We sell construction kits to school technology rooms, and teachers ask for a walking machine whose whole drive can be seen at work.
We mould small plastic parts and stamp contacts ourselves.

1. A six-legged walking robot kit, with legs moved by linkages. 20,000 a year.
2. It runs at 3 V on two AA cells (IEC LR6: 13.5 to 14.5 mm across, up to 50.5 mm long), changed without tools.
3. One hand control gives forward, stop and reverse. It need not steer.
4. It walks at 10 mm/s or more on desks and smooth floors. The legs make no more than one cycle a second, so that a class can follow them. The belly stays 10 mm clear of the floor.
5. Pupils can see the motion pass from the drive to the feet.
6. The shaft that drives the legs gives 0.15 N m in running use, because pupils turn it into winches.
7. Pupils will hold a foot with the power on. Nothing may strip or stay bent.
8. Built up, it fits a tray space 130 mm long, 100 mm wide and 80 mm high, and weighs no more than 180 g with cells.
9. The linkage joins our range: M3 screws, holes at 5 mm pitch. Pupils must be able to trim its parts with side cutters.
10. Pupils finish it with screwdriver, spanners, vice, plastic cement, thread-locker and soldering iron. A worn motor can be replaced.
11. Cost to make: 7 euros without cells. Our moulds take two side slides at most, and we can spend ten minutes of bench labour on a kit.

## Design

**1. What walking asks, and what a pupil asks**

Walking is the light case. At 155 g the robot weighs 1.5 N. If all of that slid 56 mm a turn at a friction of 0.5, the shaft would need 1.5 × 0.5 × 0.056 / 6.28 = 0.007 N m. I allow 0.02 N m for lifting as well. The winch use, 0.15 N m, sizes the drive. A held foot stalls the motor, and that sizes the teeth.

**2. One motor for six legs**

Two motors would allow steering, which nobody asks for, and would double the motor and its gearing. One motor turns one shaft with a crank at each end, half a turn apart. The middle foot of one side then works with the two corner feet of the other, so the robot stands on three feet.

**3. A linkage in two layers**

- Each crank pin runs at 10 mm radius and carries two 40 mm links, one to the front leg and one to the rear.
- Each corner leg pivots on the frame 20 mm below its top pivot. A 10 mm crank swings it about 30° each way (sin 30° = 10/20). Its foot, 28 mm below the pivot, sweeps 28 mm.
- The middle leg is a V of two bars, hung on the links 15 mm from the crank pin and joined at the foot. A single bar hung on one pivot would need a guide on the frame. The V guides itself, on a loop about 20 mm long and 13 mm high.
- At its lowest the middle foot is 3.2 mm below the corner feet of its side, so it lifts them.
- Legs, links and V bars share two layers, 3 mm thick and 0.2 mm apart. Four layers would add 2 × 6.4 mm, and 88.6 mm would become 101 mm, too wide for the tray.

**4. Clear bars**

The bars are 10 × 3 mm, with 3.2 mm holes at 5 mm pitch and score lines at the holes to guide the cutters. They are moulded in clear ABS, so the layers behind stay visible. Together they weigh about 21 g. In aluminium they would weigh about 54 g and take the robot to 188 g, over the limit. One 50 mm bar serves as link and as strut, eight to a robot from one mould, which helps the cost.

**5. From 12,000 rpm to 35**

A 130-size 3 V brushed motor runs at about 12,000 rpm behind these cells and wires, and stalls at about 2.5 mN m. A crown stage of 34/8 turns the drive from the lengthwise motor to the cross shafts. Stages of 36/12 follow.

| Spur stages | Ratio | Free speed | Stall torque |
|---|---|---|---|
| 3 | 115:1 | 105 rpm | about 0.15 N m |
| 4 | 344:1 | 35 rpm | about 0.39 N m |

Three stages are too fast and have nothing left at 0.15 N m. Four stages give 2.5 mN m × 344 × 0.45 = 0.39 N m; the 45 % efficiency is an estimate, as is the 52 % behind the three-stage figure.

With every wheel on its own axis, four stages would stretch over 48 mm. I run them to and fro between two shafts 12 mm apart. Three of the wheels are the same moulding.

**6. Teeth sized for a stall**

At stall the last mesh carries 0.39 / 0.009 = 43 N. On module 0.5 teeth 4 mm wide, with a form factor of about 0.38, that is 43 / (4 × 0.5 × 0.38) = 57 MPa. The 2 mm width of the other spur wheels would give 114 MPa, and acetal yields near 65 MPa. So only the last wheel is widened.

It drives the shaft through an 8 mm brass hexagon hub, locked by a cone-point grub screw in a dimple, which also fixes the shaft endways. The other gears on the two shafts turn freely. A bush, a spacer and the hub leave 0.4 mm of total end play on one shaft and 0.45 mm on the other, so that moulding scatter does not pinch a row.

**7. A case split on the motor's axis**

The joint lies 5 mm off the middle, in the plane of the motor's axis, so both halves close on the motor's boss and flats. A hook on the far half comes behind its end cap. Both shafts are steel hexagons, 3 mm over the corners, in flanged brass eyelets bored 3.05 mm. The hexagon drives the cranks without a key, and grooves at its ends barb it in their sockets. Windows show the coloured gears. Both halves are moulded in clear ABS like the bars, as an opaque case would mostly cover the motor's pinion.

**8. Cells below, switch in front**

The cells lie side by side under the gear case, in a holder that also carries the rails with the leg pivots. They snap in from below past lips 12.8 mm apart. The slots behind the lips need a slide at each end of the mould, which is the two allowed.

Apart from a coil spring and two screws, the reversing switch is made from our own mouldings and stampings, which suits the plant and the cost aim. Two slit wipers swap the motor's poles; at centre they open both. A sprung plunger holds the lever at off or at either stop.

Two blue wires join holder and switch, and a jumper joins the rear terminals. Two white wires reach the motor through a channel in the holder's back. No wire crosses a moving joint. The 0.2 mm² wire is good for 4 A, against 1.6 A at stall.

**9. Making it at 20,000 a year**

- Case, holder, switch body and lid, bars: moulded ABS, clear for the case and the bars, with draft on the deep walls.
- Gears, cranks, bush, spacer, lever: moulded acetal, for running faces and press fits. Gates on running faces are sunk in wells or moved to the side.
- Detent plunger: moulded PA6. Its spring is coiled steel.
- Terminals and wipers: stamped phosphor bronze. Fixed contacts: stamped brass.
- Shafts and hub: sawn from hexagon bar. Eyelets: cold formed brass.
- Bought: motor, screws, nuts, wire, cells.

**10. Assembly and service**

1. Press in the eyelets. Lock the hub on the output shaft. Press the pinion on the motor. Stake terminals and contacts. This is the bench work.
2. Stand both shafts in the near half; add bush, final gear and step gears, then motor, crown gear and spacer. Close with three screws.
3. Clamp a pin in each crank, as there is no room for it later, and press the cranks on, half a turn apart.
4. Screw the holder under the case and pass the white wires through.
5. Close the switch and cement it on its pegs. Fit the pivot screws to the rails and cement the rails on.
6. Hang the bars one at a time. Set each pivot nut 0.2 mm off its bar with a thread-locker that is safe on plastics.
7. Solder five wires, fit the cells, try both directions.

To change the motor, unsolder it, spring the hook aside and draw it out with its pinion. The new motor needs a pinion pressed on.

**11. Check against the brief**

| Need | Verdict |
|---|---|
| 1 Volume | Not shown: most of the made parts are moulded or stamped, but press hours for 160,000 link bars and 60,000 step gears a year have to be worked out |
| 2 Cells | Met for size (bays 14.6 mm wide at their narrowest for 14.5 mm, 56 mm between end walls for 50.5 mm and the terminals) and tool-free change; grip to be tested |
| 3 Control | Met: one lever, off at centre, 25° to either side for forward and reverse |
| 4 Speed | To be tested: about 30 mm a turn at 35 rpm gives 17 mm/s |
| 4 Cadence | Met: 0.58 cycles a second |
| 4 Belly | Met: 14.7 mm at the lowest stance |
| 5 Visible drive | Met from the motor's pinion to the feet, through the clear case; the eyelets' press fit in clear ABS is to be tested |
| 6 0.15 N m | To be tested: 0.39 N m expected at stall |
| 7 Held foot | Missed: see below |
| 8 Size | Met: 117 × 89 × 68 mm at the worst points of the cycle |
| 8 Mass | 155 g estimated; to be weighed |
| 9 Range | Met for screws and pitch; trimming to be tested |
| 10 Building, motor change | To be tested |
| 11 Cost | Not costed: parts and labour have to be priced against the 7 euros. One motor, shared bars and gears, and our own switch serve it |
| 11 Slides | Met: two at most |
| 11 Labour | To be tested |

Weak spots, of which I accept only the last:

- **Held foot.** It isn't shown that the gears bear a stall: 57 MPa against 65 rests on an estimated efficiency, and creep and heat in a long stall have to be worked out. I also estimate that the hip screw and the rail bend from about 0.11 N m if one foot takes it all. At full stall the output shaft may bend too. The robot needs a slipping clutch ahead of the output shaft, which must still pass 0.15 N m for the winches, and hips that bear its highest slip torque on one foot at any crank angle, as the shaft and the teeth must. Near the ends of a stroke the same torque loads the hip most. Clutch and hips have to be worked out and tested, at some cost in weight and money.
- **No fuse.** A jammed robot must be switched off by hand. Left on, its motor can grow hot enough to burn a pupil. A fuse that carries the winch load would also let the clutch slip on, so a self-resetting thermal cut-out, held against the motor's can, must go into the jumper between the rear terminals. Its trip temperature has to be worked out, and a hold on the can that still lets the motor be changed. Tests must show that it carries the winch load and keeps the motor from getting too hot, both in a stall and while the clutch slips; it costs a little voltage.
- **Small lift.** Pivot play leaves about 2.5 mm of the 3.2 mm, so this is a robot for smooth floors.

I have not yet put the clutch, the stronger hips or the cut-out into the model below. I won't release it until all three are in and tested, the eyelets' fit in the clear case is tested too, and the table's other open rows are settled.

design.py (build123d, millimetres) builds the pieces and their assembly, and ends with product, the parts list, where each made piece names the folder of its shop programs. Its other words: bodies: what moves as one, the first standing still; joins: how the copies of a body hold; joints: a tree, each at 0 in the pose drawn; stops: copies that meet at the end of a range; loops: pins that close a linkage; couples: gears, screws, belts and cables; followers: pushed along until they touch; springs: their two ends; cables: drawn only; order: each copy with the way it comes from, and how far; show: about six seconds of the product at work; yearly: how many are made in a year; spec: the ratings, loads, sizes and flows of such a product; drives: what moves each axis; balances: it walks, flies, swims or balances. Part 1 of 2:

FILE: design.py
"""Six-legged linkage walker: one motor, a 344:1 gearbox, two cranks and clear perforated bars."""
from functools import cache
from math import acos, atan2, cos, degrees, hypot, log, pi, radians, sin, sqrt, tan

from build123d import *


# x runs across the robot, y toward the motor. Heights are measured from the output shaft.
NEAR, FAR = 1, -1
SIDES = (NEAR, FAR)
DRAFT, LEAD_IN = 0.6, 0.3
UP = (Align.CENTER, Align.CENTER, Align.MIN)

# Bars
PITCH, BAR_W, BAR_T = 5, 10, 3
BAR_HOLE = 3.2  # runs on an M3 screw
SCORE_W, SCORE_DEEP = 0.5, 0.2
RAIL_L, LEG_L, LINK_L, SPACER_BAR_L = 90, 53, 50, 10

# Linkage
CRANK_R, CRANK_ANGLE = 10, 17
LINK_SPAN, HANGER_AT, ROCKER = 40, 15, 20
PIVOT_Y, PIVOT_Z = 40, -17.7
END_PLAY = 0.2
NUT_H, NUT_AF = 2.4, 5.5  # ISO 4032 M3

# Gears: 34/8, then four stages of 36/12. A tooth form is (pressure angle, shift, tip radius, root radius)
MODULE, BACKLASH, ROOT_ROUND = 0.5, 0.1, 0.2
WHEEL_TEETH, STEP_TEETH, CROWN_TEETH, PINION_TEETH = 36, 12, 34, 8
WHEEL_FORM, STEP_FORM, PINION_FORM = (25, -0.2, 9.47, 8.32), (25, 0.2, 3.56, 2.4), (20, 0.5, 2.65, 1.55)
STAGE, CROWN_STAGE = WHEEL_TEETH / STEP_TEETH, CROWN_TEETH / PINION_TEETH
IDLER_Y = -MODULE * (WHEEL_TEETH + STEP_TEETH) / 2
WHEEL_W, STEP_W, GEAR_STEP, GEAR_PLAY = 2, 4.3, 3.5, 0.05
GEAR_BORE, GEAR_NOSE_D = 3.1, 4.8  # with the eyelets' play the centres open by 0.15, which leaves a contact ratio of 1.2
FINAL_W = 4  # the last wheel is widened to carry a stalled motor, at 57 MPa
FINAL_RECESS, FINAL_RECESS_D = 1.2, 7.8  # for the pinion beside it
WEB_R, WEB_DEEP = (4.2, 7.2), 0.6
CROWN_DISC, CROWN_D, CROWN_R, CROWN_TOOTH_H, CROWN_ROOT = 1.2, 18.7, (8.2, 9.2), 1.15, 2.8  # the root is measured from the motor's axis
PINION_L, PINION_BORE, PINION_Y, COLLAR_D, COLLAR_L = 4.5, 1.95, 11.3, 4.4, 2.5
SOCKET_D, SOCKET_H, SOCKET_FLOOR, SOCKET_PLAY = 11, 4.9, 2.15, 0.1
HUB_AF, HUB_L, HUB_BORE, GRUB_AT, GRUB_D, GRUB_L, GRUB_TIP_D, GRUB_ANGLE = 8, 4.8, 3.1, 2.4, 2.5, 3, 0.6, 120
BUSH_D, BUSH_BORE = 5, 3.2
SPACER_PLAY = 0.25  # the long spacer and the hub each stop short, so that neither row of gears is pinched between its eyelets
# A pin gate (distance from the axis, diameter) in a face that runs is sunk in a well, so that its vestige stays under that face
CROWN_GATE, FINAL_GATE = (2.1, 0.8), (6, 1)
WELL_DEEP, WELL_RIM, WELL_DRAFT = 0.6, 0.5, 5
SHAFT_AF, SHAFT_CHAMFER = 2.6, 0.3  # hobby hexagon shaft, 3 mm over the corners
OUTPUT_L, IDLER_L = 50, 29.2
DIMPLE_D, DIMPLE_ANGLE = 1.8, 118  # takes the grub screw's point, and so centres the output shaft in the case
DIMPLE_SLOPE = tan(radians(90 - DIMPLE_ANGLE / 2))
DIMPLE_DEEP = DIMPLE_D / 2 * DIMPLE_SLOPE
RINGS_AT, RING_W, RING_D = (2, 4), 0.7, 2.5  # grooves that barb the output shaft's ends
EYELET_D, EYELET_BORE, EYELET_L, FLANGE_D, FLANGE_T = 4, 3.05, 2.6, 5.8, 0.5

# Gear case. Its halves are drawn with X along the robot, Y up and Z out from the seam.
SEAM_X, CASE_X, CASE_WALL = -5, 14, 2
CASE_TOP, CASE_BOTTOM, CEILING, CASE_FLOOR = 12.3, -12.5, 10.4, -11
NOSE_Y, MAIN_Y, STEP_Y, NECK_Y, SLEEVE_Y = -24.2, (-17.3, 7.3), 12.9, 16.5, 27.5
SKIN, EDGE_R, MAIN_R, NOSE_R, STEP_R = 1.4, 0.6, 1, 3.2, 2.7
MAIN_H = {side: CASE_X - side * SEAM_X for side in SIDES}
NOSE_H, STEP_H, NECK_H = {NEAR: 15, FAR: 4}, {NEAR: 15, FAR: 6}, {NEAR: 8.7, FAR: 6}
CASE_SCREWS, CASE_PEG = [(-21, 9), (10.2, 9), (10.2, -9)], (-21, -9)
POST_R, PEG_D, PEG_H, RIDGE_PEG_D = 2.8, 2.4, 1.8, 1.2
CASE_PILOT, CASE_CLEAR = 2.4, 3.2
BOSS_D, BOSS_H, BOSS_TAPER, EYELET_SEAT, EYELET_SEAT_L = 8.4, 1.7, 7, 3.95, 2.8  # the eyelets are pressed in
OUTPUT_MOUTH, IDLER_MOUTH, IDLER_DISH = 3.4, 2.2, 3.8
FRONT_WINDOW, REAR_WINDOW, REAR_WINDOW_H = (-17, -9), (-3.6, 5.4), {NEAR: 16.4, FAR: 4}
RECESS_Y, RECESS_Z, RIDGE_AT, RIDGE_D = (-15, 6.2), 11.4, (-6.3, 10.2), 3.6
NOSE_WINDOW_Z, GUSSET_Z, GUSSET_H, RIB_T = 5.5, 5, 3.2, 1
SPARE_HOLE, SPARE_HOLE_D, RIDGE_HOLE_D, STUB_AT, STUB_D = (2.2, 8.6), 2.8, 1.7, (14.7, 10.5), 3.2
EAR_Y, EAR_W, EAR_POINT, EAR_T, EAR_R = -5.5, 13, 10.6, 2.1, 4
EAR_SLOT, EAR_SLOT_L, EAR_SLOT_AT = 3.2, 4.8, 2.9  # for an M3 screw
RIM_NOTCH_Y, RIM_NOTCH_W, RIM_NOTCH_DEEP = (0, 2.6), 0.8, 0.5
MOUNTS = [(9, -12.5), (-9, -12.5), (5.5, 10.2)]  # (x, y) of the holder's screws, each in a spigot that locates the case
MOUNT_PILOT, MOUNT_DEEP, SILL_W, SPIGOT_D, SPIGOT_H, SPIGOT_PLAY, MOUNT_SUNK = 1.7, 5.7, 5.4, 4.2, 0.8, 0.15, 0.2
BACKING_PAD, BACKING_GAP = (6.5, 9, -1.5, 1.5), 0.15  # behind the crown's rim, so that it can't leave the pinion
SLEEVE_R, SLEEVE_H = 11.2, 8.7
LATCH_W, LATCH_BARB, LATCH_RAMP, CRUSH_RIB_AT, CRUSH_RIB_W = 8, 1, 2.8, 3, 1  # the ribs take the motor's play

# Motor: a 130-size can
MOTOR_Y, MOTOR_D, MOTOR_FLATS, CAN_L, MOTOR_L, MOTOR_PLAY = 16.2, 20, 15, 20.5, 25, 0.1
MOTOR_BOSS_D, MOTOR_SHAFT_D, MOTOR_SHAFT_L = 6, 2, 9.5
MOTOR_TAB_AT, MOTOR_TAB_Z, MOTOR_TAB_L = 23, 5.5, 3
CAN_WALL, CAP_NOTCH_R, CAP_NOTCH_W, CLINCH_L = 0.6, 8.8, 2.6, 2

# Crank
CRANK_X, CRANK_HUB_L, CRANK_W, CRANK_T, CRANK_TAIL = 16, 8.3, 7, 3, 6.5
CRANK_SOCKET_AF = 2.54  # the shaft's barbs bite into the socket, and the legs' nuts back it up

# Cell holder, for two IEC LR6 (AA) cells. Heights are measured from its back, which is uppermost.
HOLDER_L, HOLDER_X, HOLDER_WALL, END_WALL, HOLDER_H, HOLDER_SIDE_H = 60, 17.2, 1.5, 1.9, 17.2, 13.3
CELL_D, CELL_L, CELL_X, BAY_W = 14.3, 50.3, 8, 15
CELL_Z, BAY_Y = -HOLDER_WALL - CELL_D / 2, HOLDER_L / 2 - END_WALL
HOLDER_PART = PIVOT_Z - CASE_BOTTOM
RAIL_PEG_Y, RAIL_PEG_D, SWITCH_PEG_X, SWITCH_PEG_Y = 10, 3.1, 9.5, -27.6
DUCT_W, DUCT_DEEP = 3.4, 1.8
DIVIDER_T, SPINE_WALL = 1.3, 1.2
# Near each end a cell snaps in between a finger of the side wall and one of the divider. Cells of 13.5 to 14.5 pull out at 4 to 20 N.
MOUTH, LIP_Z, FINGER_Y, FINGER_SLIT, FINGER_H = 12.8, -12.3, (13.5, 24.5), 1, 13.5
FINGER_BACK, FINGER_TIP_T = (16.7, 16.25), 0.9  # an outer finger stands back from the rail, at its root and at its tip
END_SLOT_X, END_SLOT_R, END_SLOT_UNDER = (5.7, 7.45), 0.75, 0.2  # from the cell's axis; each slot runs in behind a lip, and is as long as its finger
LIP_SEAT = [(END_SLOT_X[1], -10.6), (6.3, -12.4)]  # the slot's slanted foot, which forms the face that holds the cell
SIGN_Y, SIGN_L, SIGN_W, SIGN_DEEP = 19.5, 6, 1.2, 0.3  # the cells' polarity, in the floor of each bay

# Cell terminal: a foot on the end wall and a leaf, as straights and bends (angle, inside radius); the solder tab is bent from the foot's edge
TERMINAL_T, TERMINAL_W, TERMINAL_R, TERMINAL_HEEL, BEND_RELIEF = 0.25, 4.6, 0.75, -2.6, 0.55
TERMINAL_PATH = [8.4, (90, 0.5), 0.3, (71, 0.5), 6.2, (49, 0.5), 2.8]  # its bend faces the bay's mouth; drawn 0.85 into the cell
TERMINAL_REACH, TERMINAL_TAB_W, TERMINAL_HOLE = 6.4, 4, 1.6
TERMINAL_TAB_PATH = [(-90, TERMINAL_R), TERMINAL_REACH - TERMINAL_R]
TERMINAL_X = CELL_X - TERMINAL_W / 2 - TERMINAL_R - TERMINAL_T / 2

# Switch. Its pieces are drawn with X across, Y up and Z from its back to its face.
SWITCH_Y, SWITCH_W, SWITCH_H, SWITCH_DEEP, LID_T, SWITCH_WALL, SWITCH_R = -24.6, 33, 19, 5.8, 1.6, 1.4, 0.8
SWITCH_Z = CASE_BOTTOM + SWITCH_H / 2
SWITCH_SCREW_X, SWITCH_SEAT, SWITCH_BORE, LEVER_HOLE, THROW = 13.7, 0.7, 5, 3, 25
RIB_BAND_Y, RIB_PITCH, RIB_COUNT, GROOVE_W, GROOVE_DEEP = -0.7, 1, 8, 0.6, 0.25
LID_PEG, LID_PEG_D = (13.8, 6.6), 1.4
LEVER_L, STEM_W, STEM_Z, KNOB_L, KNOB_W, KNOB_Z = 22, 3, (2.3, 5.4), 7, 3.6, 8.1
WING_Z, WING_L, WING_W, POCKET_Z = (3.3, 5.3), 17.2, 9.6, 4.3
WIPER_T, WIPER_W, WIPER_R, WIPER_FREE = 0.08, 4.4, 5.4, 14  # its crest is bent 14 degrees further than it sits
WIPER_PATH = [0.5, (22, 0.3), 3.3, (-44, 0.5), 3.3, (22, 0.3), 0.5]
WIPER_SLIT, WIPER_SLIT_END = 0.8, 1  # parts it into a finger for each contact
# Detent: a greased plunger in the lever rides over two sharp crests in the body, with 5.4 to 10.5 N behind it; the knob takes 3 to 6 N.
NOTCH_R, CREST_R, TRACK_END = 8.5, 7.25, 30
BARREL_W, BARREL_Y, BARREL_BORE, BARREL_WALL = 4.2, (-6.7, 7.4), 2.55, 0.8
PLUNGER_W, PLUNGER_L, PLUNGER_ANGLE, PLUNGER_NOSE_R = 2.25, 7, 80, 0.4
SPRING_D, SPRING_WIRE, SPRING_COILS, SPRING_FREE = 2.2, 0.4, 11, 9.3
BARREL_Z, SPRING_TOP = (SWITCH_WALL + STEM_Z[1]) / 2, BARREL_Y[1] - BARREL_WALL
TRACK_SLOPE = log(NOTCH_R / CREST_R) / radians(THROW / 2)
PLUNGER_Y = PLUNGER_L - NOTCH_R + PLUNGER_NOSE_R * (hypot(1, TRACK_SLOPE) - 1) + 0.04  # its tail, with the nose in the drafted notch
CONTACT_T, CONTACT_R, TAB_W, TAB_L, TAB_HOLE = 0.3, 0.3, 2.2, 4.8, 1
CONTACT_PROUD = 0.15
MOTOR_PAD, MOTOR_PAD_HUB, MOTOR_TAB_Y = (-5, 5, 1.5, 3.8), 2.8, 4.1
SUPPLY_PAD, SUPPLY_TAB = (5, 7.6, -4, 4), (7.9, -2.3)
PAD_R = (WIPER_R - WIPER_SLIT / 2, WIPER_R + WIPER_SLIT / 2)  # the gap between the pads runs under the wiper's slit
TAB_PLAY, STAKE, STAKE_L = 0.05, 0.35, 0.5  # every solder tab passes through a slit, and both its edges are staked outside it
WIRE_D = 1.4

# Layers across the robot: the far (-x) face of each
EYELET_X = CASE_X - CASE_WALL
FLANGE_X = EYELET_X - FLANGE_T
CROWN_X = SEAM_X - CROWN_ROOT - CROWN_DISC
STEP_GEAR_X = [SEAM_X + k * GEAR_STEP for k in range(3)]
FINAL_X, BUSH_X = SEAM_X + 3 * GEAR_STEP - FINAL_RECESS, SEAM_X + 4 * GEAR_STEP
HUB_X = FINAL_X + SOCKET_FLOOR
ARM_X = CRANK_X + CRANK_HUB_L
SPACER_BAR_X = ARM_X + CRANK_T + NUT_H + END_PLAY / 2
INNER_X = SPACER_BAR_X + BAR_T + END_PLAY
OUTER_X = INNER_X + BAR_T + END_PLAY
INNER_NUT_X, OUTER_NUT_X = INNER_X - END_PLAY - NUT_H, OUTER_X + BAR_T + END_PLAY


# ---------------------------------------------------------------- helpers

def polar(r, angle, centre=(0, 0)):
    return centre[0] + r * cos(radians(angle)), centre[1] + r * sin(radians(angle))


def heading(a, b):
    return degrees(atan2(b[1] - a[1], b[0] - a[0]))


def oblong(x0, x1, y0, y1, radius=0):
    """A rectangle by its sides."""
    with BuildSketch() as outline:
        with Locations(((x0 + x1) / 2, (y0 + y1) / 2)):
            Rectangle(abs(x1 - x0), abs(y1 - y0))
        if radius:
            fillet(outline.vertices(), radius)
    return outline.sketch


def disc(at, d):
    with BuildSketch() as outline:
        with Locations(at):
            Circle(d / 2)
    return outline.sketch


def prism(sketch, z0, z1, taper=DRAFT, edge=0):
    """The sketch at z0, drawn toward z1 with draft; edge rounds its far end."""
    with BuildPart() as block:
        extrude(sketch, amount=abs(z1 - z0), dir=(0, 0, 1), taper=taper)
        if edge:
            fillet(block.faces().sort_by(Axis.Z)[-1].edges(), edge)
    shape = block.part if z1 > z0 else block.part.mirror(Plane.XY)
    return shape.moved(Location((0, 0, z0)))


def strip_line(path, t, start=(0, 0), angle=0):
    """Stations (point, heading, centre of the bend before it) along the middle of a bent strip."""
    stations = [(start, angle, None)]
    for step in path:
        point, angle, _ = stations[-1]
        if isinstance(step, tuple):
            turn, radius = step
            hand = 90 if turn > 0 else -90
            centre = polar(radius + t / 2, angle + hand, point)
            stations.append((polar(radius + t / 2, angle + turn - hand, centre), angle + turn, centre))
        else:
            stations.append((polar(step, angle, point), angle, None))
    return stations


def strip_section(path, t, start=(0, 0), angle=0):
    """The edge view of a bent strip."""
    stations = strip_line(path, t, start, angle)
    with BuildSketch() as edge_view:
        with BuildLine():
            for hand in (90, -90):
                for (p, a, _), (q, b, centre) in zip(stations, stations[1:]):
                    ends = polar(t / 2, a + hand, p), polar(t / 2, b + hand, q)
                    if centre:
                        TangentArc(*ends, tangent=polar(1, a))
                    else:
                        Line(*ends)
            for p, a, _ in (stations[0], stations[-1]):
                Line(polar(t / 2, a + 90, p), polar(t / 2, a - 90, p))
        make_face()
    return edge_view.sketch


def strip_span(path, t):
    return strip_line(path, t)[-1][0][0]


def stakes(width, at, tipward=1):
    """The lugs that a punch raises on both edges of a tab, and the nicks that it leaves behind them; X is across the tab."""
    with BuildSketch() as lugs:
        for hand in (-1, 1):
            Polygon((hand * width / 2, at), (hand * (width / 2 + STAKE), at), (hand * width / 2, at + tipward * STAKE_L), align=None)
    with BuildSketch() as nicks:
        for hand in (-1, 1):
            Polygon((hand * width / 2, at + tipward * STAKE_L), (hand * (width / 2 - STAKE), at + tipward * STAKE_L), (hand * width / 2, at + tipward * 2 * STAKE_L), align=None)
    return lugs.sketch, nicks.sketch


def lead_in(d):
    """The chamfer of a hole that runs from the origin along Z."""
    return Solid.make_cone(d / 2 + LEAD_IN, d / 2, LEAD_IN)


# ---------------------------------------------------------------- bars

def perforated_bar(length, forked=True):
    """A bar with a score line at each chamfered hole; a cut end that runs through a hole is forked. The origin is the first whole hole."""
    holes = round(length / PITCH) - 1
    stations = [k * PITCH for k in range(-forked, holes + (forked and length % PITCH == 0))]
    with BuildPart() as bar:
        with BuildSketch():
            add(oblong(-PITCH, length - PITCH, -BAR_W / 2, BAR_W / 2))
            with Locations(*[(x, 0) for x in stations]):
                Circle(BAR_HOLE / 2, mode=Mode.SUBTRACT)
        extrude(amount=BAR_T)
        with Locations(*[Plane((x, 0, z), x_dir=(1, 0, 0), z_dir=(0, 0, way)) for x in stations for z, way in ((0, 1), (BAR_T, -1))]):
            add(lead_in(BAR_HOLE), mode=Mode.SUBTRACT)
        with BuildSketch(Plane.XZ):
            with Locations(*[(k * PITCH, z) for k in range(holes) for z in (0, BAR_T)]):
                Polygon((-SCORE_W / 2, 0), (0, -SCORE_DEEP), (SCORE_W / 2, 0), (0, SCORE_DEEP))
        extrude(amount=BAR_W, both=True, mode=Mode.SUBTRACT)
    return bar.part


def make_rail():
    return perforated_bar(RAIL_L, forked=False)


def make_leg():
    """Its foot ends square, short of the next hole, so that the middle foot lifts it by 3.2."""
    return perforated_bar(LEG_L)


def make_link_bar():
    return perforated_bar(LINK_L)


def make_spacer_bar():
    return perforated_bar(SPACER_BAR_L)


# ---------------------------------------------------------------- gears

def half_tooth(teeth, form, r):
    """Half the angle, in degrees, that an involute tooth covers at radius r."""
    alpha, shift, pitch_r = radians(form[0]), form[1], MODULE * teeth / 2
    at_r = acos(min(pitch_r * cos(alpha) / r, 1))
    thickness = MODULE * (pi / 2 + 2 * shift * tan(alpha)) - BACKLASH / 2
    return degrees(thickness / 2 / pitch_r + tan(alpha) - alpha - tan(at_r) + at_r)


def base_radius(teeth, form):
    return MODULE * teeth / 2 * cos(radians(form[0]))


@cache
def gear_outline(teeth, form):
    """Involute teeth with fully rounded roots, one of them on +X."""
    tip_r, root_r = form[2:]
    foot_r = max(base_radius(teeth, form), root_r + ROOT_ROUND)
    flank = [(r, half_tooth(teeth, form, r)) for r in (foot_r, (foot_r + tip_r) / 2, tip_r)]
    foot, top = flank[0][1], flank[2][1]
    with BuildSketch() as outline:
        with BuildLine():
            for k in range(teeth):
                mid = 360 * k / teeth
                for hand in (-1, 1):
                    ThreePointArc(*[polar(r, mid + hand * half) for r, half in flank])
                Line(polar(tip_r, mid - top), polar(tip_r, mid + top))
                ThreePointArc(polar(foot_r, mid + foot), polar(root_r, mid + 180 / teeth), polar(foot_r, mid + 360 / teeth - foot))
        make_face()
    return outline.sketch


def wheel_teeth():
    return gear_outline(WHEEL_TEETH, WHEEL_FORM)


def step_teeth():
    return gear_outline(STEP_TEETH, STEP_FORM)


def gate_well(gate, face=0):
    r, d = gate
    return prism(disc((r, 0), d + 2 * WELL_RIM), face, face + WELL_DEEP, taper=WELL_DRAFT)


def make_step_gear():
    with BuildPart() as gear:
        extrude(wheel_teeth(), amount=WHEEL_W, dir=(0, 0, 1))
        with BuildSketch(Plane.XY.offset(WHEEL_W)):
            Circle(WEB_R[1])
            Circle(WEB_R[0], mode=Mode.SUBTRACT)
        extrude(amount=-WEB_DEEP, mode=Mode.SUBTRACT)
        extrude(step_teeth(), amount=WHEEL_W + STEP_W, dir=(0, 0, 1))
        Cylinder(GEAR_NOSE_D / 2, 2 * GEAR_STEP - GEAR_PLAY, align=UP)
        Hole(GEAR_BORE / 2)
        add(lead_in(GEAR_BORE), mode=Mode.SUBTRACT)
    return gear.part


def crown_tooth_section(r):
    """The rack tooth that the motor pinion rolls out at radius r of the crown."""
    rolling = r / CROWN_STAGE
    slope = tan(acos(base_radius(PINION_TEETH, PINION_FORM) / rolling))
    at_rolling = rolling * radians(180 / PINION_TEETH - half_tooth(PINION_TEETH, PINION_FORM, rolling)) - BACKLASH / 2
    root, tip = (at_rolling + (depth - rolling) * slope for depth in (CROWN_ROOT, CROWN_ROOT - CROWN_TOOTH_H))
    with BuildSketch(Plane.YZ.offset(r)) as tooth:
        Polygon((-root, CROWN_DISC), (root, CROWN_DISC), (tip, CROWN_DISC + CROWN_TOOTH_H), (-tip, CROWN_DISC + CROWN_TOOTH_H), align=None)
    return tooth.sketch


CROWN_HUB_L = CROWN_X + FLANGE_X - GEAR_PLAY


def make_crown_gear():
    """The hub on its back lengthens its bore, and takes the teeth's thrust to the eyelet's flange."""
    with BuildPart() as tooth:
        loft([crown_tooth_section(r) for r in CROWN_R], ruled=True)
    with BuildPart() as gear:
        Cylinder(CROWN_D / 2, CROWN_DISC, align=UP)
        with PolarLocations(0, CROWN_TEETH):
            add(tooth.part)
        add(prism(disc((0, 0), 2 * STEP_FORM[2] + 0.2), 0, CROWN_DISC + CROWN_TOOTH_H, taper=0))
        extrude(step_teeth(), amount=STEP_GEAR_X[0] + WHEEL_W + 0.5 - CROWN_X, dir=(0, 0, 1))
        Cylinder(GEAR_NOSE_D / 2, STEP_GEAR_X[1] - GEAR_PLAY - CROWN_X, align=UP)
        add(prism(disc((0, 0), FLANGE_D - 0.4), 0, -CROWN_HUB_L))
        Hole(GEAR_BORE / 2)
        add(gate_well(CROWN_GATE, -CROWN_HUB_L), mode=Mode.SUBTRACT)
        with Locations(Plane((0, 0, STEP_GEAR_X[1] - GEAR_PLAY - CROWN_X), z_dir=(0, 0, -1))):
            add(lead_in(GEAR_BORE), mode=Mode.SUBTRACT)
    return gear.part


def make_final_gear():
    with BuildPart() as gear:
        extrude(wheel_teeth(), amount=FINAL_W, dir=(0, 0, 1))
        Cylinder(SOCKET_D / 2, SOCKET_H, align=UP)
        with BuildSketch(Plane.XY.offset(SOCKET_FLOOR)):
            RegularPolygon((HUB_AF + SOCKET_PLAY) / 2, 6, major_radius=False, rotation=30)
        extrude(amount=SOCKET_H, mode=Mode.SUBTRACT)
        chamfer(gear.faces().sort_by(Axis.Z)[-1].inner_wires()[0].edges(), LEAD_IN)
        Hole(GEAR_BORE / 2)
        Cylinder(FINAL_RECESS_D / 2, FINAL_RECESS, align=UP, mode=Mode.SUBTRACT)
        add(gate_well(FINAL_GATE), mode=Mode.SUBTRACT)
        with Locations(Plane((0, 0, SOCKET_FLOOR), z_dir=(0, 0, -1))):
            add(lead_in(GEAR_BORE), mode=Mode.SUBTRACT)
    return gear.part


def make_pinion():
    """Pressed on the knurl of the 2 mm motor shaft; the plain collar holds the thin ring under the teeth together."""
    with BuildPart() as pinion:
        extrude(gear_outline(PINION_TEETH, PINION_FORM), amount=PINION_L, dir=(0, 0, 1))
        add(prism(disc((0, 0), COLLAR_D), 0, -COLLAR_L))
        Hole(PINION_BORE / 2)
        with Locations((0, 0, -COLLAR_L)):
            add(lead_in(PINION_BORE), mode=Mode.SUBTRACT)
    return pinion.part


def make_gear_hub():
    with BuildPart() as hub:
        with BuildSketch():
            RegularPolygon(HUB_AF / 2, 6, major_radius=False)
        extrude(amount=HUB_L)
        Hole(HUB_BORE / 2)
        with Locations(Plane.XY, Plane((0, 0, HUB_L), z_dir=(0, 0, -1))):
            add(lead_in(HUB_BORE), mode=Mode.SUBTRACT)
        with BuildSketch(Plane.XZ):  # tapped M2.5
            with Locations((0, GRUB_AT)):
                Circle(GRUB_D / 2)
        extrude(amount=-HUB_AF, mode=Mode.SUBTRACT)
    return hub.part


def sleeve(length):
    with BuildPart() as ring:
        add(prism(disc((0, 0), BUSH_D), 0, length))
        Hole(BUSH_BORE / 2)
    return ring.part


def make_bush():
    return sleeve(FLANGE_X - BUSH_X - GEAR_PLAY)


def make_gear_spacer():
    return sleeve(FLANGE_X + STEP_GEAR_X[0] - GEAR_PLAY - SPACER_PLAY)


def hexagon_shaft(length):
    corner = SHAFT_AF / sqrt(3)
    with BuildPart() as shaft:
        with BuildSketch():
            RegularPolygon(SHAFT_AF / 2, 6, major_radius=False)
        extrude(amount=length)
        with BuildSketch(Plane.XZ):
            Polygon((0, 0), (corner - SHAFT_CHAMFER, 0), (corner + SHAFT_CHAMFER, 2 * SHAFT_CHAMFER), (corner + SHAFT_CHAMFER, length - 2 * SHAFT_CHAMFER),
                    (corner - SHAFT_CHAMFER, length), (0, length), align=None)
        revolve(axis=Axis.Z, mode=Mode.INTERSECT)
    return shaft.part


DIMPLE_AT = OUTPUT_L / 2 + HUB_X + GRUB_AT


def make_output_shaft():
    with BuildPart() as shaft:
        add(hexagon_shaft(OUTPUT_L))
        with BuildSketch(Plane.XZ):
            for at in RINGS_AT:
                add([oblong(RING_D / 2, SHAFT_AF, at, at + RING_W), oblong(RING_D / 2, SHAFT_AF, OUTPUT_L - at, OUTPUT_L - at - RING_W)])
        revolve(axis=Axis.Z, mode=Mode.SUBTRACT)
        with Locations(Plane((0, SHAFT_AF / 2, DIMPLE_AT), z_dir=(0, -1, 0))):
            Cone(DIMPLE_D / 2, 0, DIMPLE_DEEP, align=UP, mode=Mode.SUBTRACT)
    return shaft.part


def make_idler_shaft():
    return hexagon_shaft(IDLER_L)


EYELET_PROFILE = [(EYELET_BORE / 2, -FLANGE_T), (FLANGE_D / 2, -FLANGE_T), (FLANGE_D / 2, 0), (EYELET_D / 2, 0),
                  (EYELET_D / 2, EYELET_L - 0.3), (EYELET_D / 2 - 0.1, EYELET_L), (EYELET_BORE / 2, EYELET_L)]


def make_eyelet():
    with BuildPart() as eyelet:
        with BuildSketch(Plane.XZ):
            Polygon(*EYELET_PROFILE, align=None)
        revolve(axis=Axis.Z)
    return eyelet.part


def make_crank():
    """The origin is the inner face of the arm; the hub points to -Z."""
    with BuildPart() as crank:
        with BuildSketch():
            add(oblong(-CRANK_TAIL, CRANK_R, -CRANK_W / 2, CRANK_W / 2))
            add(disc((CRANK_R, 0), CRANK_W))
            with Locations((CRANK_R / 2, 0), (CRANK_R, 0)):
                Circle(BAR_HOLE / 2, mode=Mode.SUBTRACT)
        extrude(amount=CRANK_T)
        chamfer(crank.edges().filter_by(Axis.Y).group_by(Axis.X)[0].sort_by(Axis.Z)[-1], CRANK_T - 1, CRANK_T,
                reference=crank.faces().sort_by(Axis.X)[0])
        add(prism(disc((0, 0), CRANK_W - 0.2), 0, -CRANK_HUB_L))
        with BuildSketch(Plane.XY.offset(-CRANK_HUB_L)):
            RegularPolygon(CRANK_SOCKET_AF / 2, 6, major_radius=False, rotation=30)
        extrude(amount=OUTPUT_L / 2 - CRANK_X, mode=Mode.SUBTRACT)
        with Locations((0, 0, -CRANK_HUB_L)):  # lead-in
            Cone(1.7, 1.2, 0.5, align=UP, mode=Mode.SUBTRACT)
        with Locations((CRANK_R, 0, 0)):
            add(lead_in(BAR_HOLE), mode=Mode.SUBTRACT)
        with Locations((0, 0, CRANK_T)):
            Hole(2, depth=1)
    return crank.part


# ---------------------------------------------------------------- gear case

def can_outline(d, flats):
    with BuildSketch() as outline:
        Circle(d / 2)
        Rectangle(2 * d, flats, mode=Mode.INTERSECT)
    return outline.sketch


def along_motor(sketch, y0, y1):
    """A section drawn along the motor's axis, in a case half's frame."""
    with BuildPart() as run:
        with BuildSketch(Plane.YZ.offset(y0)):
            add(sketch)
        extrude(amount=y1 - y0)
    return run.part


def chamber_outline(y0, y1):
    """The gear chamber between two stations, less the screw posts."""
    with BuildSketch() as outline:
        add(oblong(y0, y1, CASE_FLOOR, CEILING))
        for y, z in CASE_SCREWS + [CASE_PEG]:
            with Locations((y, z)):
                SlotCenterPoint((0, z / 2), (0, 0), 2 * POST_R, mode=Mode.SUBTRACT)
            if y < 0:
                add(oblong(NOSE_Y, y, z * (1 - POST_R / abs(z)), 2 * z), mode=Mode.SUBTRACT)
    return outline.sketch


@cache
def case_hollow(side):
    """Gear chamber, windows, top recess and motor seat of one half."""
    wall = MAIN_H[side] - CASE_WALL
    above = 2 * CASE_TOP
    with BuildPart() as hollow:
        add(prism(chamber_outline(MAIN_Y[0] + SKIN, MAIN_Y[1] - SKIN + 0.1), 0, wall))
        add(prism(chamber_outline(NOSE_Y + SKIN, IDLER_Y), 0, NOSE_H[side] - SKIN))
        add(prism(chamber_outline(0, STEP_Y - SKIN), 0, STEP_H[side] - SKIN))
        add(prism(chamber_outline(0, MOTOR_Y - MOTOR_PLAY - SKIN), 0, NECK_H[side] - SKIN))
        add(prism(oblong(2 * NOSE_Y, CASE_PEG[0], -NOSE_WINDOW_Z, NOSE_WINDOW_Z), 0, NOSE_H[side] - SKIN))
        add(prism(oblong(*REAR_WINDOW, 0, above), 0, REAR_WINDOW_H[side]))
        add(prism(oblong(*RECESS_Y, RECESS_Z, above), 0, wall + 0.6))
        if side == NEAR:
            add(prism(oblong(*FRONT_WINDOW, 0, above), 0, NOSE_H[side] - SKIN))
        add(along_motor(can_outline(MOTOR_D + 2 * MOTOR_PLAY, MOTOR_FLATS + 2 * MOTOR_PLAY), 0, MOTOR_Y + 2 * MOTOR_L)
            & prism(oblong(MOTOR_Y - MOTOR_PLAY, MOTOR_Y + 2 * MOTOR_L, -above, above), 0, SLEEVE_R))
        add(along_motor(disc((0, 0), MOTOR_BOSS_D + 0.04), STEP_Y, MOTOR_Y + 1))  # centres the pinion
        with Locations(Plane((MOTOR_Y, 0, 0), z_dir=(-1, 0, 0))):
            add(lead_in(MOTOR_BOSS_D + 0.04))
    return hollow.part


def ear_slot(side):
    with BuildPart() as slot:
        with BuildSketch(Plane.XZ.offset(-CASE_BOTTOM)):
            with Locations((EAR_Y, MAIN_H[side] + EAR_SLOT_AT)):
                SlotOverall(EAR_SLOT_L, EAR_SLOT, rotation=90)
        extrude(amount=-EAR_T)
    return slot.part


def mount_seats(side):
    """For each of the holder's screws, the seat of its spigot and its pilot hole."""
    with BuildPart() as seats:
        with Locations(*[Plane((y, CASE_BOTTOM, side * (x - SEAM_X)), z_dir=(0, 1, 0)) for x, y in MOUNTS if side * (x - SEAM_X) > 0]):
            Cylinder((SPIGOT_D + SPIGOT_PLAY) / 2, SPIGOT_H, align=UP)
            Cylinder(MOUNT_PILOT / 2, MOUNT_DEEP, align=UP)
            with Locations((0, 0, SPIGOT_H)):
                add(lead_in(MOUNT_PILOT))
    return seats.part


def ear(side):
    """Mounting ear with its two ribs."""
    root = MAIN_H[side]
    with BuildPart() as lug:
        with BuildSketch(Plane.XZ.offset(-CASE_BOTTOM)) as plan:
            Polygon((EAR_Y - EAR_W / 2, root), (EAR_Y + EAR_W / 2, root), (EAR_Y, root + EAR_POINT), align=None)
            fillet(plan.vertices().sort_by(Axis.Y)[-1], EAR_R)
        extrude(amount=-EAR_T)
        split(bisect_by=Plane((0, CASE_BOTTOM + EAR_T, root), z_dir=(0, -1, -tan(radians(2 * DRAFT)))))
        for hand in (-1, 1):
            with BuildSketch(Plane.YZ.offset(EAR_Y + hand * (EAR_SLOT / 2 + 1))):
                Polygon((CASE_BOTTOM + 1, root), (CASE_BOTTOM + 5, root), (CASE_BOTTOM + 2, root + 3), (CASE_BOTTOM + 1, root + 3), align=None)
            extrude(amount=RIB_T / 2, both=True)
    return lug.part


def case_half(side):
    wall, below = MAIN_H[side] - CASE_WALL, 2 * CASE_BOTTOM
    shafts = [(0, 0), (IDLER_Y, 0)]
    with BuildPart() as half:
        # stepped shell
        add(prism(oblong(*MAIN_Y, below, CASE_TOP, MAIN_R), 0, MAIN_H[side], edge=EDGE_R))
        add(prism(oblong(NOSE_Y, IDLER_Y, below, CASE_TOP, NOSE_R), 0, NOSE_H[side], edge=EDGE_R * (side == NEAR)))
        if side == NEAR:
            add(prism(oblong(0, STEP_Y, below, CASE_TOP, STEP_R), 0, STEP_H[side], edge=EDGE_R))
        add(prism(oblong(0, NECK_Y, below, CASE_TOP, EDGE_R), 0, NECK_H[side]))
        split(bisect_by=Plane.XZ.offset(-CASE_BOTTOM), keep=Keep.BOTTOM)
        add(along_motor(can_outline(2 * SLEEVE_R, 2 * SLEEVE_H), 0, 2 * SLEEVE_Y) & prism(oblong(MOTOR_Y - MOTOR_PLAY - SKIN, SLEEVE_Y, below, -below), 0, SLEEVE_R))
        add(case_hollow(side), mode=Mode.SUBTRACT)
        # ridge between the windows, shaft bosses, ear and gussets
        add(prism(disc(RIDGE_AT, RIDGE_D), wall + 1, 0))
        for at in shafts:
            add(prism(disc(at, BOSS_D), MAIN_H[side], MAIN_H[side] + BOSS_H, taper=BOSS_TAPER, edge=0.3))
        add(ear(side))
        for z in (-GUSSET_Z, GUSSET_Z):
            with BuildSketch(Plane.XZ.offset(z)):
                Polygon((NOSE_Y + 1, NOSE_H[side]), (MAIN_Y[0] + 0.5, NOSE_H[side]), (MAIN_Y[0] + 0.5, NOSE_H[side] + GUSSET_H), align=None)
            extrude(amount=RIB_T / 2, both=True)
        add(prism(oblong(*RIM_NOTCH_Y, CASE_TOP - RIM_NOTCH_DEEP, 2 * CASE_TOP), MAIN_H[side], MAIN_H[side] - RIM_NOTCH_W), mode=Mode.SUBTRACT)
        # sill for the holder's front screw, and ribs on the motor's flat
        x, y = MOUNTS[side == FAR]
        add(prism(oblong(y - SILL_W / 2, y + SILL_W / 2, CASE_FLOOR - 0.5, CASE_BOTTOM + MOUNT_DEEP + 1), wall, side * (x - SEAM_X) - SILL_W / 2))
        add([ear_slot(side), mount_seats(side)], mode=Mode.SUBTRACT)
        for z in (-CRUSH_RIB_AT, CRUSH_RIB_AT):
            with BuildSketch(Plane.XZ.offset(z)):
                Polygon((MOTOR_Y, SLEEVE_H - 0.5), (MOTOR_Y, MOTOR_FLATS / 2), (SLEEVE_Y - 4, MOTOR_FLATS / 2), (SLEEVE_Y - 1, MOTOR_FLATS / 2 + 0.3), align=None)
            extrude(amount=CRUSH_RIB_W / 2, both=True)
        # eyelet seats, and a narrowed mouth that traps the idler shaft
        with Locations(*[(*at, wall) for at in shafts]):
            Cylinder(EYELET_SEAT / 2, EYELET_SEAT_L, align=UP, mode=Mode.SUBTRACT)
            add(lead_in(EYELET_SEAT), mode=Mode.SUBTRACT)
        for at, d in zip(shafts, (OUTPUT_MOUTH, IDLER_MOUTH)):
            add(prism(disc(at, d), wall, MAIN_H[side] + BOSS_H, taper=0), mode=Mode.SUBTRACT)
        with Locations((IDLER_Y, 0, MAIN_H[side] + BOSS_H - 0.4)):
            Cone(IDLER_MOUTH / 2, IDLER_DISH / 2, 0.4, align=UP, mode=Mode.SUBTRACT)
        add(prism(disc(RIDGE_AT, RIDGE_HOLE_D), MAIN_H[side], wall), mode=Mode.SUBTRACT)
        add(prism(disc(SPARE_HOLE, SPARE_HOLE_D), wall - 0.5, MAIN_H[side], taper=0), mode=Mode.SUBTRACT)
        for at in CASE_SCREWS:
            face, hole = (NOSE_H if at[0] < 0 else STEP_H)[side], disc(at, CASE_PILOT if side == NEAR else CASE_CLEAR)
            over_mount = side == NEAR and at == (MOUNTS[2][1], CASE_PEG[1])  # the holder's rear screw needs this post solid
            add([prism(hole, 0, face / 2), prism(hole, face, face - CASE_WALL if over_mount else face / 2)], mode=Mode.SUBTRACT)
    return half.part


def make_near_case():
    with BuildPart() as half:
        add(case_half(NEAR))
        for at, d in ((CASE_PEG, PEG_D), (RIDGE_AT, RIDGE_PEG_D)):  # peg holes
            add(prism(disc(at, d + 0.1), 0, PEG_H + 0.5), mode=Mode.SUBTRACT)
        add(prism(disc(CASE_PEG, CASE_PILOT), NOSE_H[NEAR], PEG_H + 2), mode=Mode.SUBTRACT)
    return half.part


def make_far_case():
    hook = MOTOR_Y + MOTOR_L + MOTOR_PLAY
    end = hook + 0.8 + LATCH_RAMP
    seat, barb = MOTOR_FLATS / 2 + MOTOR_PLAY, MOTOR_FLATS / 2 - LATCH_BARB
    with BuildPart() as half:
        add(case_half(FAR))
        for at, d in ((CASE_PEG, PEG_D), (RIDGE_AT, RIDGE_PEG_D)):  # pegs
            add(prism(disc(at, d), 0, -PEG_H, edge=0.3))
        add(prism(disc(CASE_PEG, CASE_PILOT), NOSE_H[FAR], SKIN), mode=Mode.SUBTRACT)
        add(prism(disc(STUB_AT, STUB_D), STEP_H[FAR], MAIN_H[FAR], edge=0.4))
        add(prism(oblong(*BACKING_PAD, 0.5), STEP_H[FAR] - SKIN, SEAM_X - CROWN_X + BACKING_GAP, taper=0))
        with BuildSketch(Plane.XZ):  # hook behind the motor's end cap; it springs aside to let a worn motor out
            Polygon((SLEEVE_Y - 1, seat), (hook, seat), (hook, barb), (end - LATCH_RAMP, barb), (end, seat + 0.2), (end, SLEEVE_H), (SLEEVE_Y - 1, SLEEVE_H), align=None)
        extrude(amount=LATCH_W / 2, both=True)
        mirror(about=Plane.XY, mode=Mode.REPLACE)
    return half.part


# ---------------------------------------------------------------- cell holder

def lengthwise(points, y0, y1):
    with BuildPart() as run:
        with BuildSketch(Plane.XZ.offset(-y0)):
            Polygon(*points, align=None)
        extrude(amount=y1 - y0, dir=(0, 1, 0))
    return run.part


def stretch(end, y0, y1):
    """The holder's whole width between two stations at one end, with draft toward the mouth."""
    return prism(oblong(-2 * HOLDER_X, 2 * HOLDER_X, end * y0, end * y1), -HOLDER_WALL, -HOLDER_H)


def end_pockets(end):
    """The slots that run in behind the four lips of one end, the terminals' slits and the notch between the bays."""
    face = Plane((0, end * HOLDER_L / 2, 0), x_dir=(end, 0, 0), z_dir=(0, -end, 0))
    with BuildPart() as pockets:
        for hand in (-1, 1):
            for way, root in ((hand, HOLDER_WALL), (-hand, DUCT_DEEP + SPINE_WALL)):
                corners = [*[(x, END_SLOT_UNDER - root) for x in END_SLOT_X], *LIP_SEAT, (END_SLOT_X[0], LIP_SEAT[1][1])]
                with BuildSketch() as slot:
                    Polygon(*[(hand * CELL_X + way * x, z) for x, z in corners[::-way]], align=None)
                    fillet(slot.vertices().group_by(Axis.Y)[-1], END_SLOT_R)
                add(face.location * prism(slot.sketch, 0, HOLDER_L / 2 - FINGER_Y[0] + FINGER_SLIT / 2, taper=0.5))
        with BuildSketch(face):
            with Locations(*[(hand * TERMINAL_X, CELL_Z) for hand in (-1, 1)]):
                Rectangle(TERMINAL_T + TAB_PLAY, TERMINAL_TAB_W + TAB_PLAY)
        extrude(amount=END_WALL - BEND_RELIEF)
        with BuildSketch():
            with Locations((0, end * HOLDER_L / 2)):
                Rectangle(0.3, 0.3, rotation=45)
        extrude(amount=-HOLDER_H)
    return pockets.part


def wire_duct():
    return prism(oblong(-DUCT_W / 2, DUCT_W / 2, -HOLDER_L, HOLDER_L), 0, -DUCT_DEEP, taper=3)  # for the motor's wires


def holder_bays():
    """The room for the cells, with a groove for the bend of each terminal and a gap in the side walls for each finger."""
    inside, side = BAY_Y + 0.1, CELL_X + BAY_W / 2
    with BuildPart() as bays:
        add(prism(oblong(-side, side, -inside, inside), -HOLDER_H, -HOLDER_WALL))
        for hand in (-1, 1):
            add(prism(oblong(hand * (TERMINAL_X - 0.6), hand * (TERMINAL_X + TERMINAL_R + TERMINAL_T), -inside - BEND_RELIEF - 0.05, inside + BEND_RELIEF + 0.05), -HOLDER_H, CELL_Z + TERMINAL_TAB_W / 2 + 0.5))
            add(prism(oblong(-HOLDER_X - 3, HOLDER_X + 3, hand * (FINGER_Y[0] - FINGER_SLIT - 0.1), hand * (FINGER_Y[1] + FINGER_SLIT + 0.1)), -HOLDER_H, -HOLDER_WALL))
    return bays.part


def finger_sections():
    """The two outer fingers and the middle one, solid as far as their lips; the end slots hollow them."""
    outer_lip, inner_lip = CELL_X + MOUTH / 2, CELL_X - MOUTH / 2
    outer = [(outer_lip, -HOLDER_WALL), (FINGER_BACK[0], -HOLDER_WALL), (FINGER_BACK[1], -FINGER_H), (FINGER_BACK[1] - FINGER_TIP_T, -FINGER_H), (outer_lip, LIP_Z)]
    inner = [(inner_lip, -DUCT_DEEP - SPINE_WALL), (inner_lip, LIP_Z), (DIVIDER_T / 2, -FINGER_H)]
    return outer, [(-x, z) for x, z in outer[::-1]], inner + [(-x, z) for x, z in inner[::-1]]


def polarity_signs():
    """Plus is at the front of the near bay and at the rear of the far one."""
    with BuildSketch() as signs:
        for hand in (-1, 1):
            with Locations((hand * CELL_X, -SIGN_Y), (hand * CELL_X, SIGN_Y)):
                Rectangle(SIGN_L, SIGN_W)
            with Locations((hand * CELL_X, -hand * SIGN_Y)):
                Rectangle(SIGN_W, SIGN_L)
    return prism(signs.sketch, -HOLDER_WALL, SIGN_DEEP - HOLDER_WALL, taper=0)


def make_cell_holder():
    end, inside, lobe = HOLDER_L / 2, BAY_Y + 0.3, HOLDER_H - HOLDER_SIDE_H
    plan = oblong(-HOLDER_X, HOLDER_X, -end, end)
    lobes = [(0, -HOLDER_SIDE_H), (lobe + 0.3, -HOLDER_H), (HOLDER_X - lobe - 0.7, -HOLDER_H), (HOLDER_X - 0.7, -HOLDER_SIDE_H), (HOLDER_X, -HOLDER_SIDE_H), (HOLDER_X, 0)]
    with BuildPart() as holder:
        add([prism(plan, HOLDER_PART, 0), prism(plan, HOLDER_PART, -HOLDER_H)])
        add(lengthwise(lobes + [(-x, z) for x, z in lobes[:0:-1]], -HOLDER_L, HOLDER_L), mode=Mode.INTERSECT)
        add(holder_bays(), mode=Mode.SUBTRACT)
        add(prism(oblong(-2 * HOLDER_X, 2 * HOLDER_X, -BAY_Y - 0.1, BAY_Y + 0.1), -HOLDER_H, -BAR_W), mode=Mode.SUBTRACT)  # side walls, as low as the rails
        # spine, divider and snap fingers
        add(prism(oblong(-DUCT_W / 2 - SPINE_WALL, DUCT_W / 2 + SPINE_WALL, -inside, inside), -HOLDER_WALL, -DUCT_DEEP - SPINE_WALL))
        add(prism(oblong(-DIVIDER_T / 2, DIVIDER_T / 2, FINGER_SLIT - FINGER_Y[0], FINGER_Y[0] - FINGER_SLIT), -DUCT_DEEP, -BAR_W))
        for way in (-1, 1):
            add([lengthwise(section, -end, end) & stretch(way, *FINGER_Y) for section in finger_sections()])
            add(prism(oblong(-DIVIDER_T, DIVIDER_T, way * (FINGER_Y[1] + FINGER_SLIT), way * (end - 1)), -DUCT_DEEP, -BAR_W))
        add([wire_duct(), polarity_signs()], mode=Mode.SUBTRACT)
        add([end_pockets(-1), end_pockets(1)], mode=Mode.SUBTRACT)
        for hand in (-1, 1):  # pegs for rails and switch
            for y in (-RAIL_PEG_Y, RAIL_PEG_Y):
                with Locations(Plane((hand * (HOLDER_X - 0.5), y, HOLDER_PART), z_dir=(hand, 0, 0))):
                    add(prism(disc((0, 0), RAIL_PEG_D), 0, BAR_T, taper=0, edge=0.4))
            add(prism(disc((hand * SWITCH_PEG_X, SWITCH_PEG_Y), PEG_D), 0, SWITCH_WALL - 0.1, taper=0, edge=0.3))
        add([prism(disc(at, SPIGOT_D), 0, SPIGOT_H, taper=0, edge=LEAD_IN) for at in MOUNTS])
        with Locations(*[Plane((*at, -HOLDER_WALL), z_dir=(0, 0, -1)) for at in MOUNTS]):
            CounterSinkHole(1.2, 2.2 + MOUNT_SUNK, depth=HOLDER_WALL + SPIGOT_H, counter_sink_angle=90)
    return holder.part


def make_cell_terminal(staked=True):
    """For a cell's plus end. The origin lies on the end wall, on the cell's axis; X points to the bay's mouth, Y to the cell, and the solder tab goes through the wall on the side of -Z."""
    tab_face = Plane.XY.offset(TERMINAL_X - CELL_X)
    with BuildPart() as terminal:
        extrude(strip_section(TERMINAL_PATH, TERMINAL_T, (TERMINAL_HEEL, TERMINAL_T / 2)), amount=TERMINAL_W / 2, both=True)
        with BuildSketch(Plane((0, 0, -TERMINAL_W / 2), x_dir=(0, 0, -1), z_dir=(1, 0, 0))):
            add(strip_section(TERMINAL_TAB_PATH, TERMINAL_T, (0, TERMINAL_T / 2)))
        extrude(amount=TERMINAL_TAB_W / 2, both=True)
        fillet(terminal.edges().filter_by(Axis.Z).group_by(Axis.Y)[0], 1.2)
        with BuildSketch(tab_face):
            add(disc((0, TERMINAL_TAB_W / 2 - TERMINAL_REACH), TERMINAL_HOLE))
        extrude(amount=TERMINAL_T, both=True, mode=Mode.SUBTRACT)
        if staked:
            for outline, mode in zip(stakes(TERMINAL_TAB_W, -END_WALL, -1), (Mode.ADD, Mode.SUBTRACT)):
                extrude(tab_face * outline, amount=TERMINAL_T / 2, both=True, mode=mode)
    return terminal.part


def make_minus_terminal(staked=True):
    """The same blank, bent the other way."""
    with BuildPart() as terminal:
        add(make_cell_terminal(staked))
        mirror(about=Plane.XY, mode=Mode.REPLACE)
    return terminal.part


# ---------------------------------------------------------------- switch

def switch_outline():
    return oblong(-SWITCH_W / 2, SWITCH_W / 2, -SWITCH_H / 2, SWITCH_H / 2, SWITCH_R)


def lever_slot():
    """Its slanted ends stop the lever."""
    low, high = SWITCH_H / 2 - 2 * SWITCH_WALL, SWITCH_H / 2 + 1
    reach = [y * tan(radians(THROW)) + (STEM_W / 2 + 0.05) / cos(radians(THROW)) for y in (low, high)]
    with BuildSketch() as slot:
        Polygon((-reach[0], low), (reach[0], low), (reach[1], high), (-reach[1], high), align=None)
    return prism(slot.sketch, SWITCH_DEEP, STEM_Z[0] - 0.3)


def peg_notches():
    return [prism(oblong(x - PEG_D / 2 - 0.1, x + PEG_D / 2 + 0.1, -SWITCH_H / 2 - 1, -SWITCH_H / 2 + 2), SWITCH_DEEP, SWITCH_Y - SWITCH_PEG_Y - PEG_D / 2 - 0.05)
            for x in (-SWITCH_PEG_X, SWITCH_PEG_X)]

def detent_track():
    """Two teeth on the switch's floor, whose flanks keep one slope. Between them the lever is off; beyond either it is pressed against its stop."""
    def flank(hand, angle):
        return polar(CREST_R * (NOTCH_R / CREST_R) ** abs(2 * angle / THROW - 1), hand * angle - 90)
    with BuildSketch() as track:
        with BuildLine():
            for hand in (-1, 1):
                for a, b in ((0, THROW / 2), (THROW / 2, TRACK_END)):
                    ThreePointArc(flank(hand, a), flank(hand, (a + b) / 2), flank(hand, b))
            left, right = flank(-1, TRACK_END), flank(1, TRACK_END)
            Polyline(left, (left[0], -SWITCH_H), (right[0], -SWITCH_H), right)
        make_face()
    return track.sketch


def make_switch_body():
    x, y = SWITCH_W / 2 - SWITCH_WALL, SWITCH_H / 2 - SWITCH_WALL
    with BuildSketch() as room:
        add([oblong(-x, x, -y, y), oblong(-1, 1, -SWITCH_H / 2, 0)])
        add(detent_track(), mode=Mode.SUBTRACT)
        for hand in (-1, 1):
            with Locations((hand * SWITCH_SCREW_X, 0)):
                SlotCenterPoint((hand * 2, 0), (0, 0), 4.4, mode=Mode.SUBTRACT)
            add(oblong(hand * (LID_PEG[0] - 1.6), hand * SWITCH_W, LID_PEG[1] - 1.6, SWITCH_H), mode=Mode.SUBTRACT)
    with BuildPart() as body:
        add(prism(switch_outline(), SWITCH_DEEP, 0, edge=0.5))
        add(prism(room.sketch, SWITCH_DEEP, SWITCH_WALL - 0.1), mode=Mode.SUBTRACT)
        add([lever_slot(), *peg_notches()], mode=Mode.SUBTRACT)
        Hole(SWITCH_BORE / 2)
        with Locations((-SWITCH_SCREW_X, 0), (SWITCH_SCREW_X, 0)):
            Hole(MOUNT_PILOT / 2)
        with Locations(*[(hand * LID_PEG[0], LID_PEG[1], SWITCH_DEEP) for hand in (-1, 1)]):
            Hole(LID_PEG_D / 2 + 0.05, depth=SWITCH_DEEP - SWITCH_WALL)
    return body.part


def grown(sides, play):
    return [at + way * play for at, way in zip(sides, (-1, 1, -1, 1))]


def motor_pad(play=0):
    with BuildSketch() as pad:
        add(oblong(*grown(MOTOR_PAD, play)))
        Circle(PAD_R[0] + play, mode=Mode.INTERSECT)
        Circle(MOTOR_PAD_HUB - play, mode=Mode.SUBTRACT)
        add(oblong(-TAB_W / 2 - play, TAB_W / 2 + play, MOTOR_PAD[3] - 0.5, MOTOR_TAB_Y))
    return pad.sketch


def supply_pad(play=0):
    with BuildSketch() as pad:
        add(oblong(*grown(SUPPLY_PAD, play), 0.3))
        Circle(PAD_R[1] - play, mode=Mode.SUBTRACT)
        add(oblong(SUPPLY_PAD[1] - 0.5, SUPPLY_TAB[0], SUPPLY_TAB[1] - TAB_W / 2 - play, SUPPLY_TAB[1] + TAB_W / 2 + play))
    return pad.sketch


MOTOR_TAB_ROOT, SUPPLY_TAB_ROOT = Location((0, MOTOR_TAB_Y), 90), Location(SUPPLY_TAB, 0)
TAB_PATH = [(90, CONTACT_R), TAB_L]


def solder_tab(staked):
    """Bent up from the edge of a pad that ends at the origin."""
    top = CONTACT_T + CONTACT_R + TAB_L
    with BuildPart() as tab:
        with BuildSketch(Plane.XZ):
            add(strip_section(TAB_PATH, CONTACT_T, (0, CONTACT_T / 2)))
        extrude(amount=TAB_W / 2, both=True)
        fillet(tab.edges().filter_by(Axis.X).group_by(Axis.Z)[-1], 0.8)
        if staked:
            for outline, mode in zip(stakes(TAB_W, LID_T + CONTACT_PROUD), (Mode.ADD, Mode.SUBTRACT)):
                extrude(Plane.YZ.offset(CONTACT_R) * outline, amount=CONTACT_T, dir=(1, 0, 0), mode=mode)
        with BuildSketch(Plane.YZ):
            add(disc((0, top - TAB_W / 2), TAB_HOLE))
        extrude(amount=1, mode=Mode.SUBTRACT)
    return tab.part


def fixed_contact(pad, root, staked):
    with BuildPart() as contact:
        extrude(pad, amount=CONTACT_T, dir=(0, 0, 1))
        with Locations(root):
            add(solder_tab(staked))
    return contact.part


def make_motor_contact(staked=True):
    return fixed_contact(motor_pad(), MOTOR_TAB_ROOT, staked)


def make_supply_contact(staked=True):
    return fixed_contact(supply_pad(), SUPPLY_TAB_ROOT, staked)


def make_switch_lid():
    with BuildPart() as lid:
        add(prism(switch_outline(), 0, LID_T, edge=0.4))
        with BuildSketch(Plane.YZ):  # ribbed band
            with Locations((RIB_BAND_Y, LID_T)):
                with GridLocations(RIB_PITCH, 0, RIB_COUNT, 1):
                    Polygon((-GROOVE_W / 2, 0), (0, -GROOVE_DEEP), (GROOVE_W / 2, 0), (0, GROOVE_DEEP))
        extrude(amount=SWITCH_W, both=True, mode=Mode.SUBTRACT)
        with BuildSketch():  # beds for the contacts
            with PolarLocations(0, 2):
                add(motor_pad(TAB_PLAY))
                add(supply_pad(TAB_PLAY))
        extrude(amount=CONTACT_T - CONTACT_PROUD, mode=Mode.SUBTRACT)
        relief, slit = (0.3, 1, TAB_W + 0.2, CONTACT_T + CONTACT_R - CONTACT_PROUD), (CONTACT_R + CONTACT_T / 2, CONTACT_T + TAB_PLAY, TAB_W + TAB_PLAY, LID_T)
        for out, length, width, deep in (relief, slit):
            with BuildSketch():
                with PolarLocations(0, 2):
                    with Locations(MOTOR_TAB_ROOT, SUPPLY_TAB_ROOT):
                        with Locations((out, 0)):
                            Rectangle(length, width)
            extrude(amount=deep, mode=Mode.SUBTRACT)
        Hole(SWITCH_BORE / 2)
        with Locations((-SWITCH_SCREW_X, 0, LID_T), (SWITCH_SCREW_X, 0, LID_T)):
            CounterBoreHole(1.2, 2.2, SWITCH_SEAT)
        for hand in (-1, 1):
            add(prism(disc((hand * LID_PEG[0], LID_PEG[1]), LID_PEG_D), 0, -1.5, taper=0, edge=0.3))
    return lid.part


def barrel_bore():
    """The square bore for the detent's spring and plunger."""
    mouth = Plane((0, BARREL_Y[0], BARREL_Z), x_dir=(1, 0, 0), z_dir=(0, 1, 0))
    return mouth.location * prism(oblong(-BARREL_BORE / 2, BARREL_BORE / 2, -BARREL_BORE / 2, BARREL_BORE / 2), 0, SPRING_TOP - BARREL_Y[0], taper=0.5)


def make_switch_lever():
    with BuildSketch() as knob:
        with Locations((0, LEVER_L - KNOB_L / 2)):
            RectangleRounded(KNOB_W, KNOB_L, 1.5)
    with BuildPart() as lever:
        add(prism(oblong(-BARREL_W / 2, BARREL_W / 2, *BARREL_Y, 0.3), SWITCH_WALL, STEM_Z[1], taper=0))
        add(prism(oblong(-WING_L / 2, WING_L / 2, -WING_W / 2, WING_W / 2, 0.6), *WING_Z, taper=0))
        add(prism(oblong(-STEM_W / 2, STEM_W / 2, 0, LEVER_L - KNOB_L / 2), *STEM_Z, taper=0))
        add([prism(knob.sketch, WING_Z[0], KNOB_Z, edge=0.5), prism(knob.sketch, WING_Z[0], STEM_Z[0])])
        add(prism(disc((0, 0), SWITCH_BORE - 0.2), 0.2, SWITCH_DEEP + LID_T / 2, taper=0))
        with BuildSketch(Plane.XY.offset(POCKET_Z)):  # a pocket for each wiper
            with PolarLocations(WIPER_R, 2):
                Rectangle(WIPER_W + 0.2, strip_span(WIPER_PATH, WIPER_T) + 0.3)
        extrude(amount=WING_Z[1] - POCKET_Z, mode=Mode.SUBTRACT)
        for face, floor in ((0, SWITCH_WALL), (SWITCH_DEEP + LID_T, STEM_Z[1])):
            add(prism(disc((0, 0), LEVER_HOLE), face, floor, taper=0), mode=Mode.SUBTRACT)
        add(barrel_bore(), mode=Mode.SUBTRACT)
    return lever.part


def make_wiper():
    """A slit bow that stands on both feet in the lever; it is bent higher than it sits, so each finger's crest presses on its own contact."""
    span = strip_span(WIPER_PATH, WIPER_T)
    with BuildPart() as wiper:
        extrude(strip_section(WIPER_PATH, WIPER_T, (-span / 2, WIPER_T / 2)), amount=WIPER_W / 2, both=True)
        with BuildSketch(Plane.XZ):
            SlotOverall(span - 2 * WIPER_SLIT_END, WIPER_SLIT)
        extrude(amount=span, both=True, mode=Mode.SUBTRACT)
    return wiper.part


def make_detent_plunger():
    """The origin is the middle of its tail; the nose points to -Y."""
    half = radians(PLUNGER_ANGLE / 2)
    point = -PLUNGER_L - PLUNGER_NOSE_R * (1 / sin(half) - 1)
    shoulder = point + PLUNGER_W / 2 / tan(half)
    with BuildPart() as plunger:
        with BuildSketch() as outline:
            Polygon((-PLUNGER_W / 2, 0), (-PLUNGER_W / 2, shoulder), (0, point), (PLUNGER_W / 2, shoulder), (PLUNGER_W / 2, 0), align=None)
            fillet(outline.vertices().sort_by(Axis.Y)[0], PLUNGER_NOSE_R)
            chamfer(outline.vertices().group_by(Axis.Y)[-1], LEAD_IN)
        extrude(amount=PLUNGER_W / 2, both=True)
    return plunger.part


def make_detent_spring():
    with BuildPart() as spring:
        Cylinder(SPRING_D / 2, SPRING_TOP - PLUNGER_Y, align=UP)
        Hole(SPRING_D / 2 - SPRING_WIRE)
    return spring.part
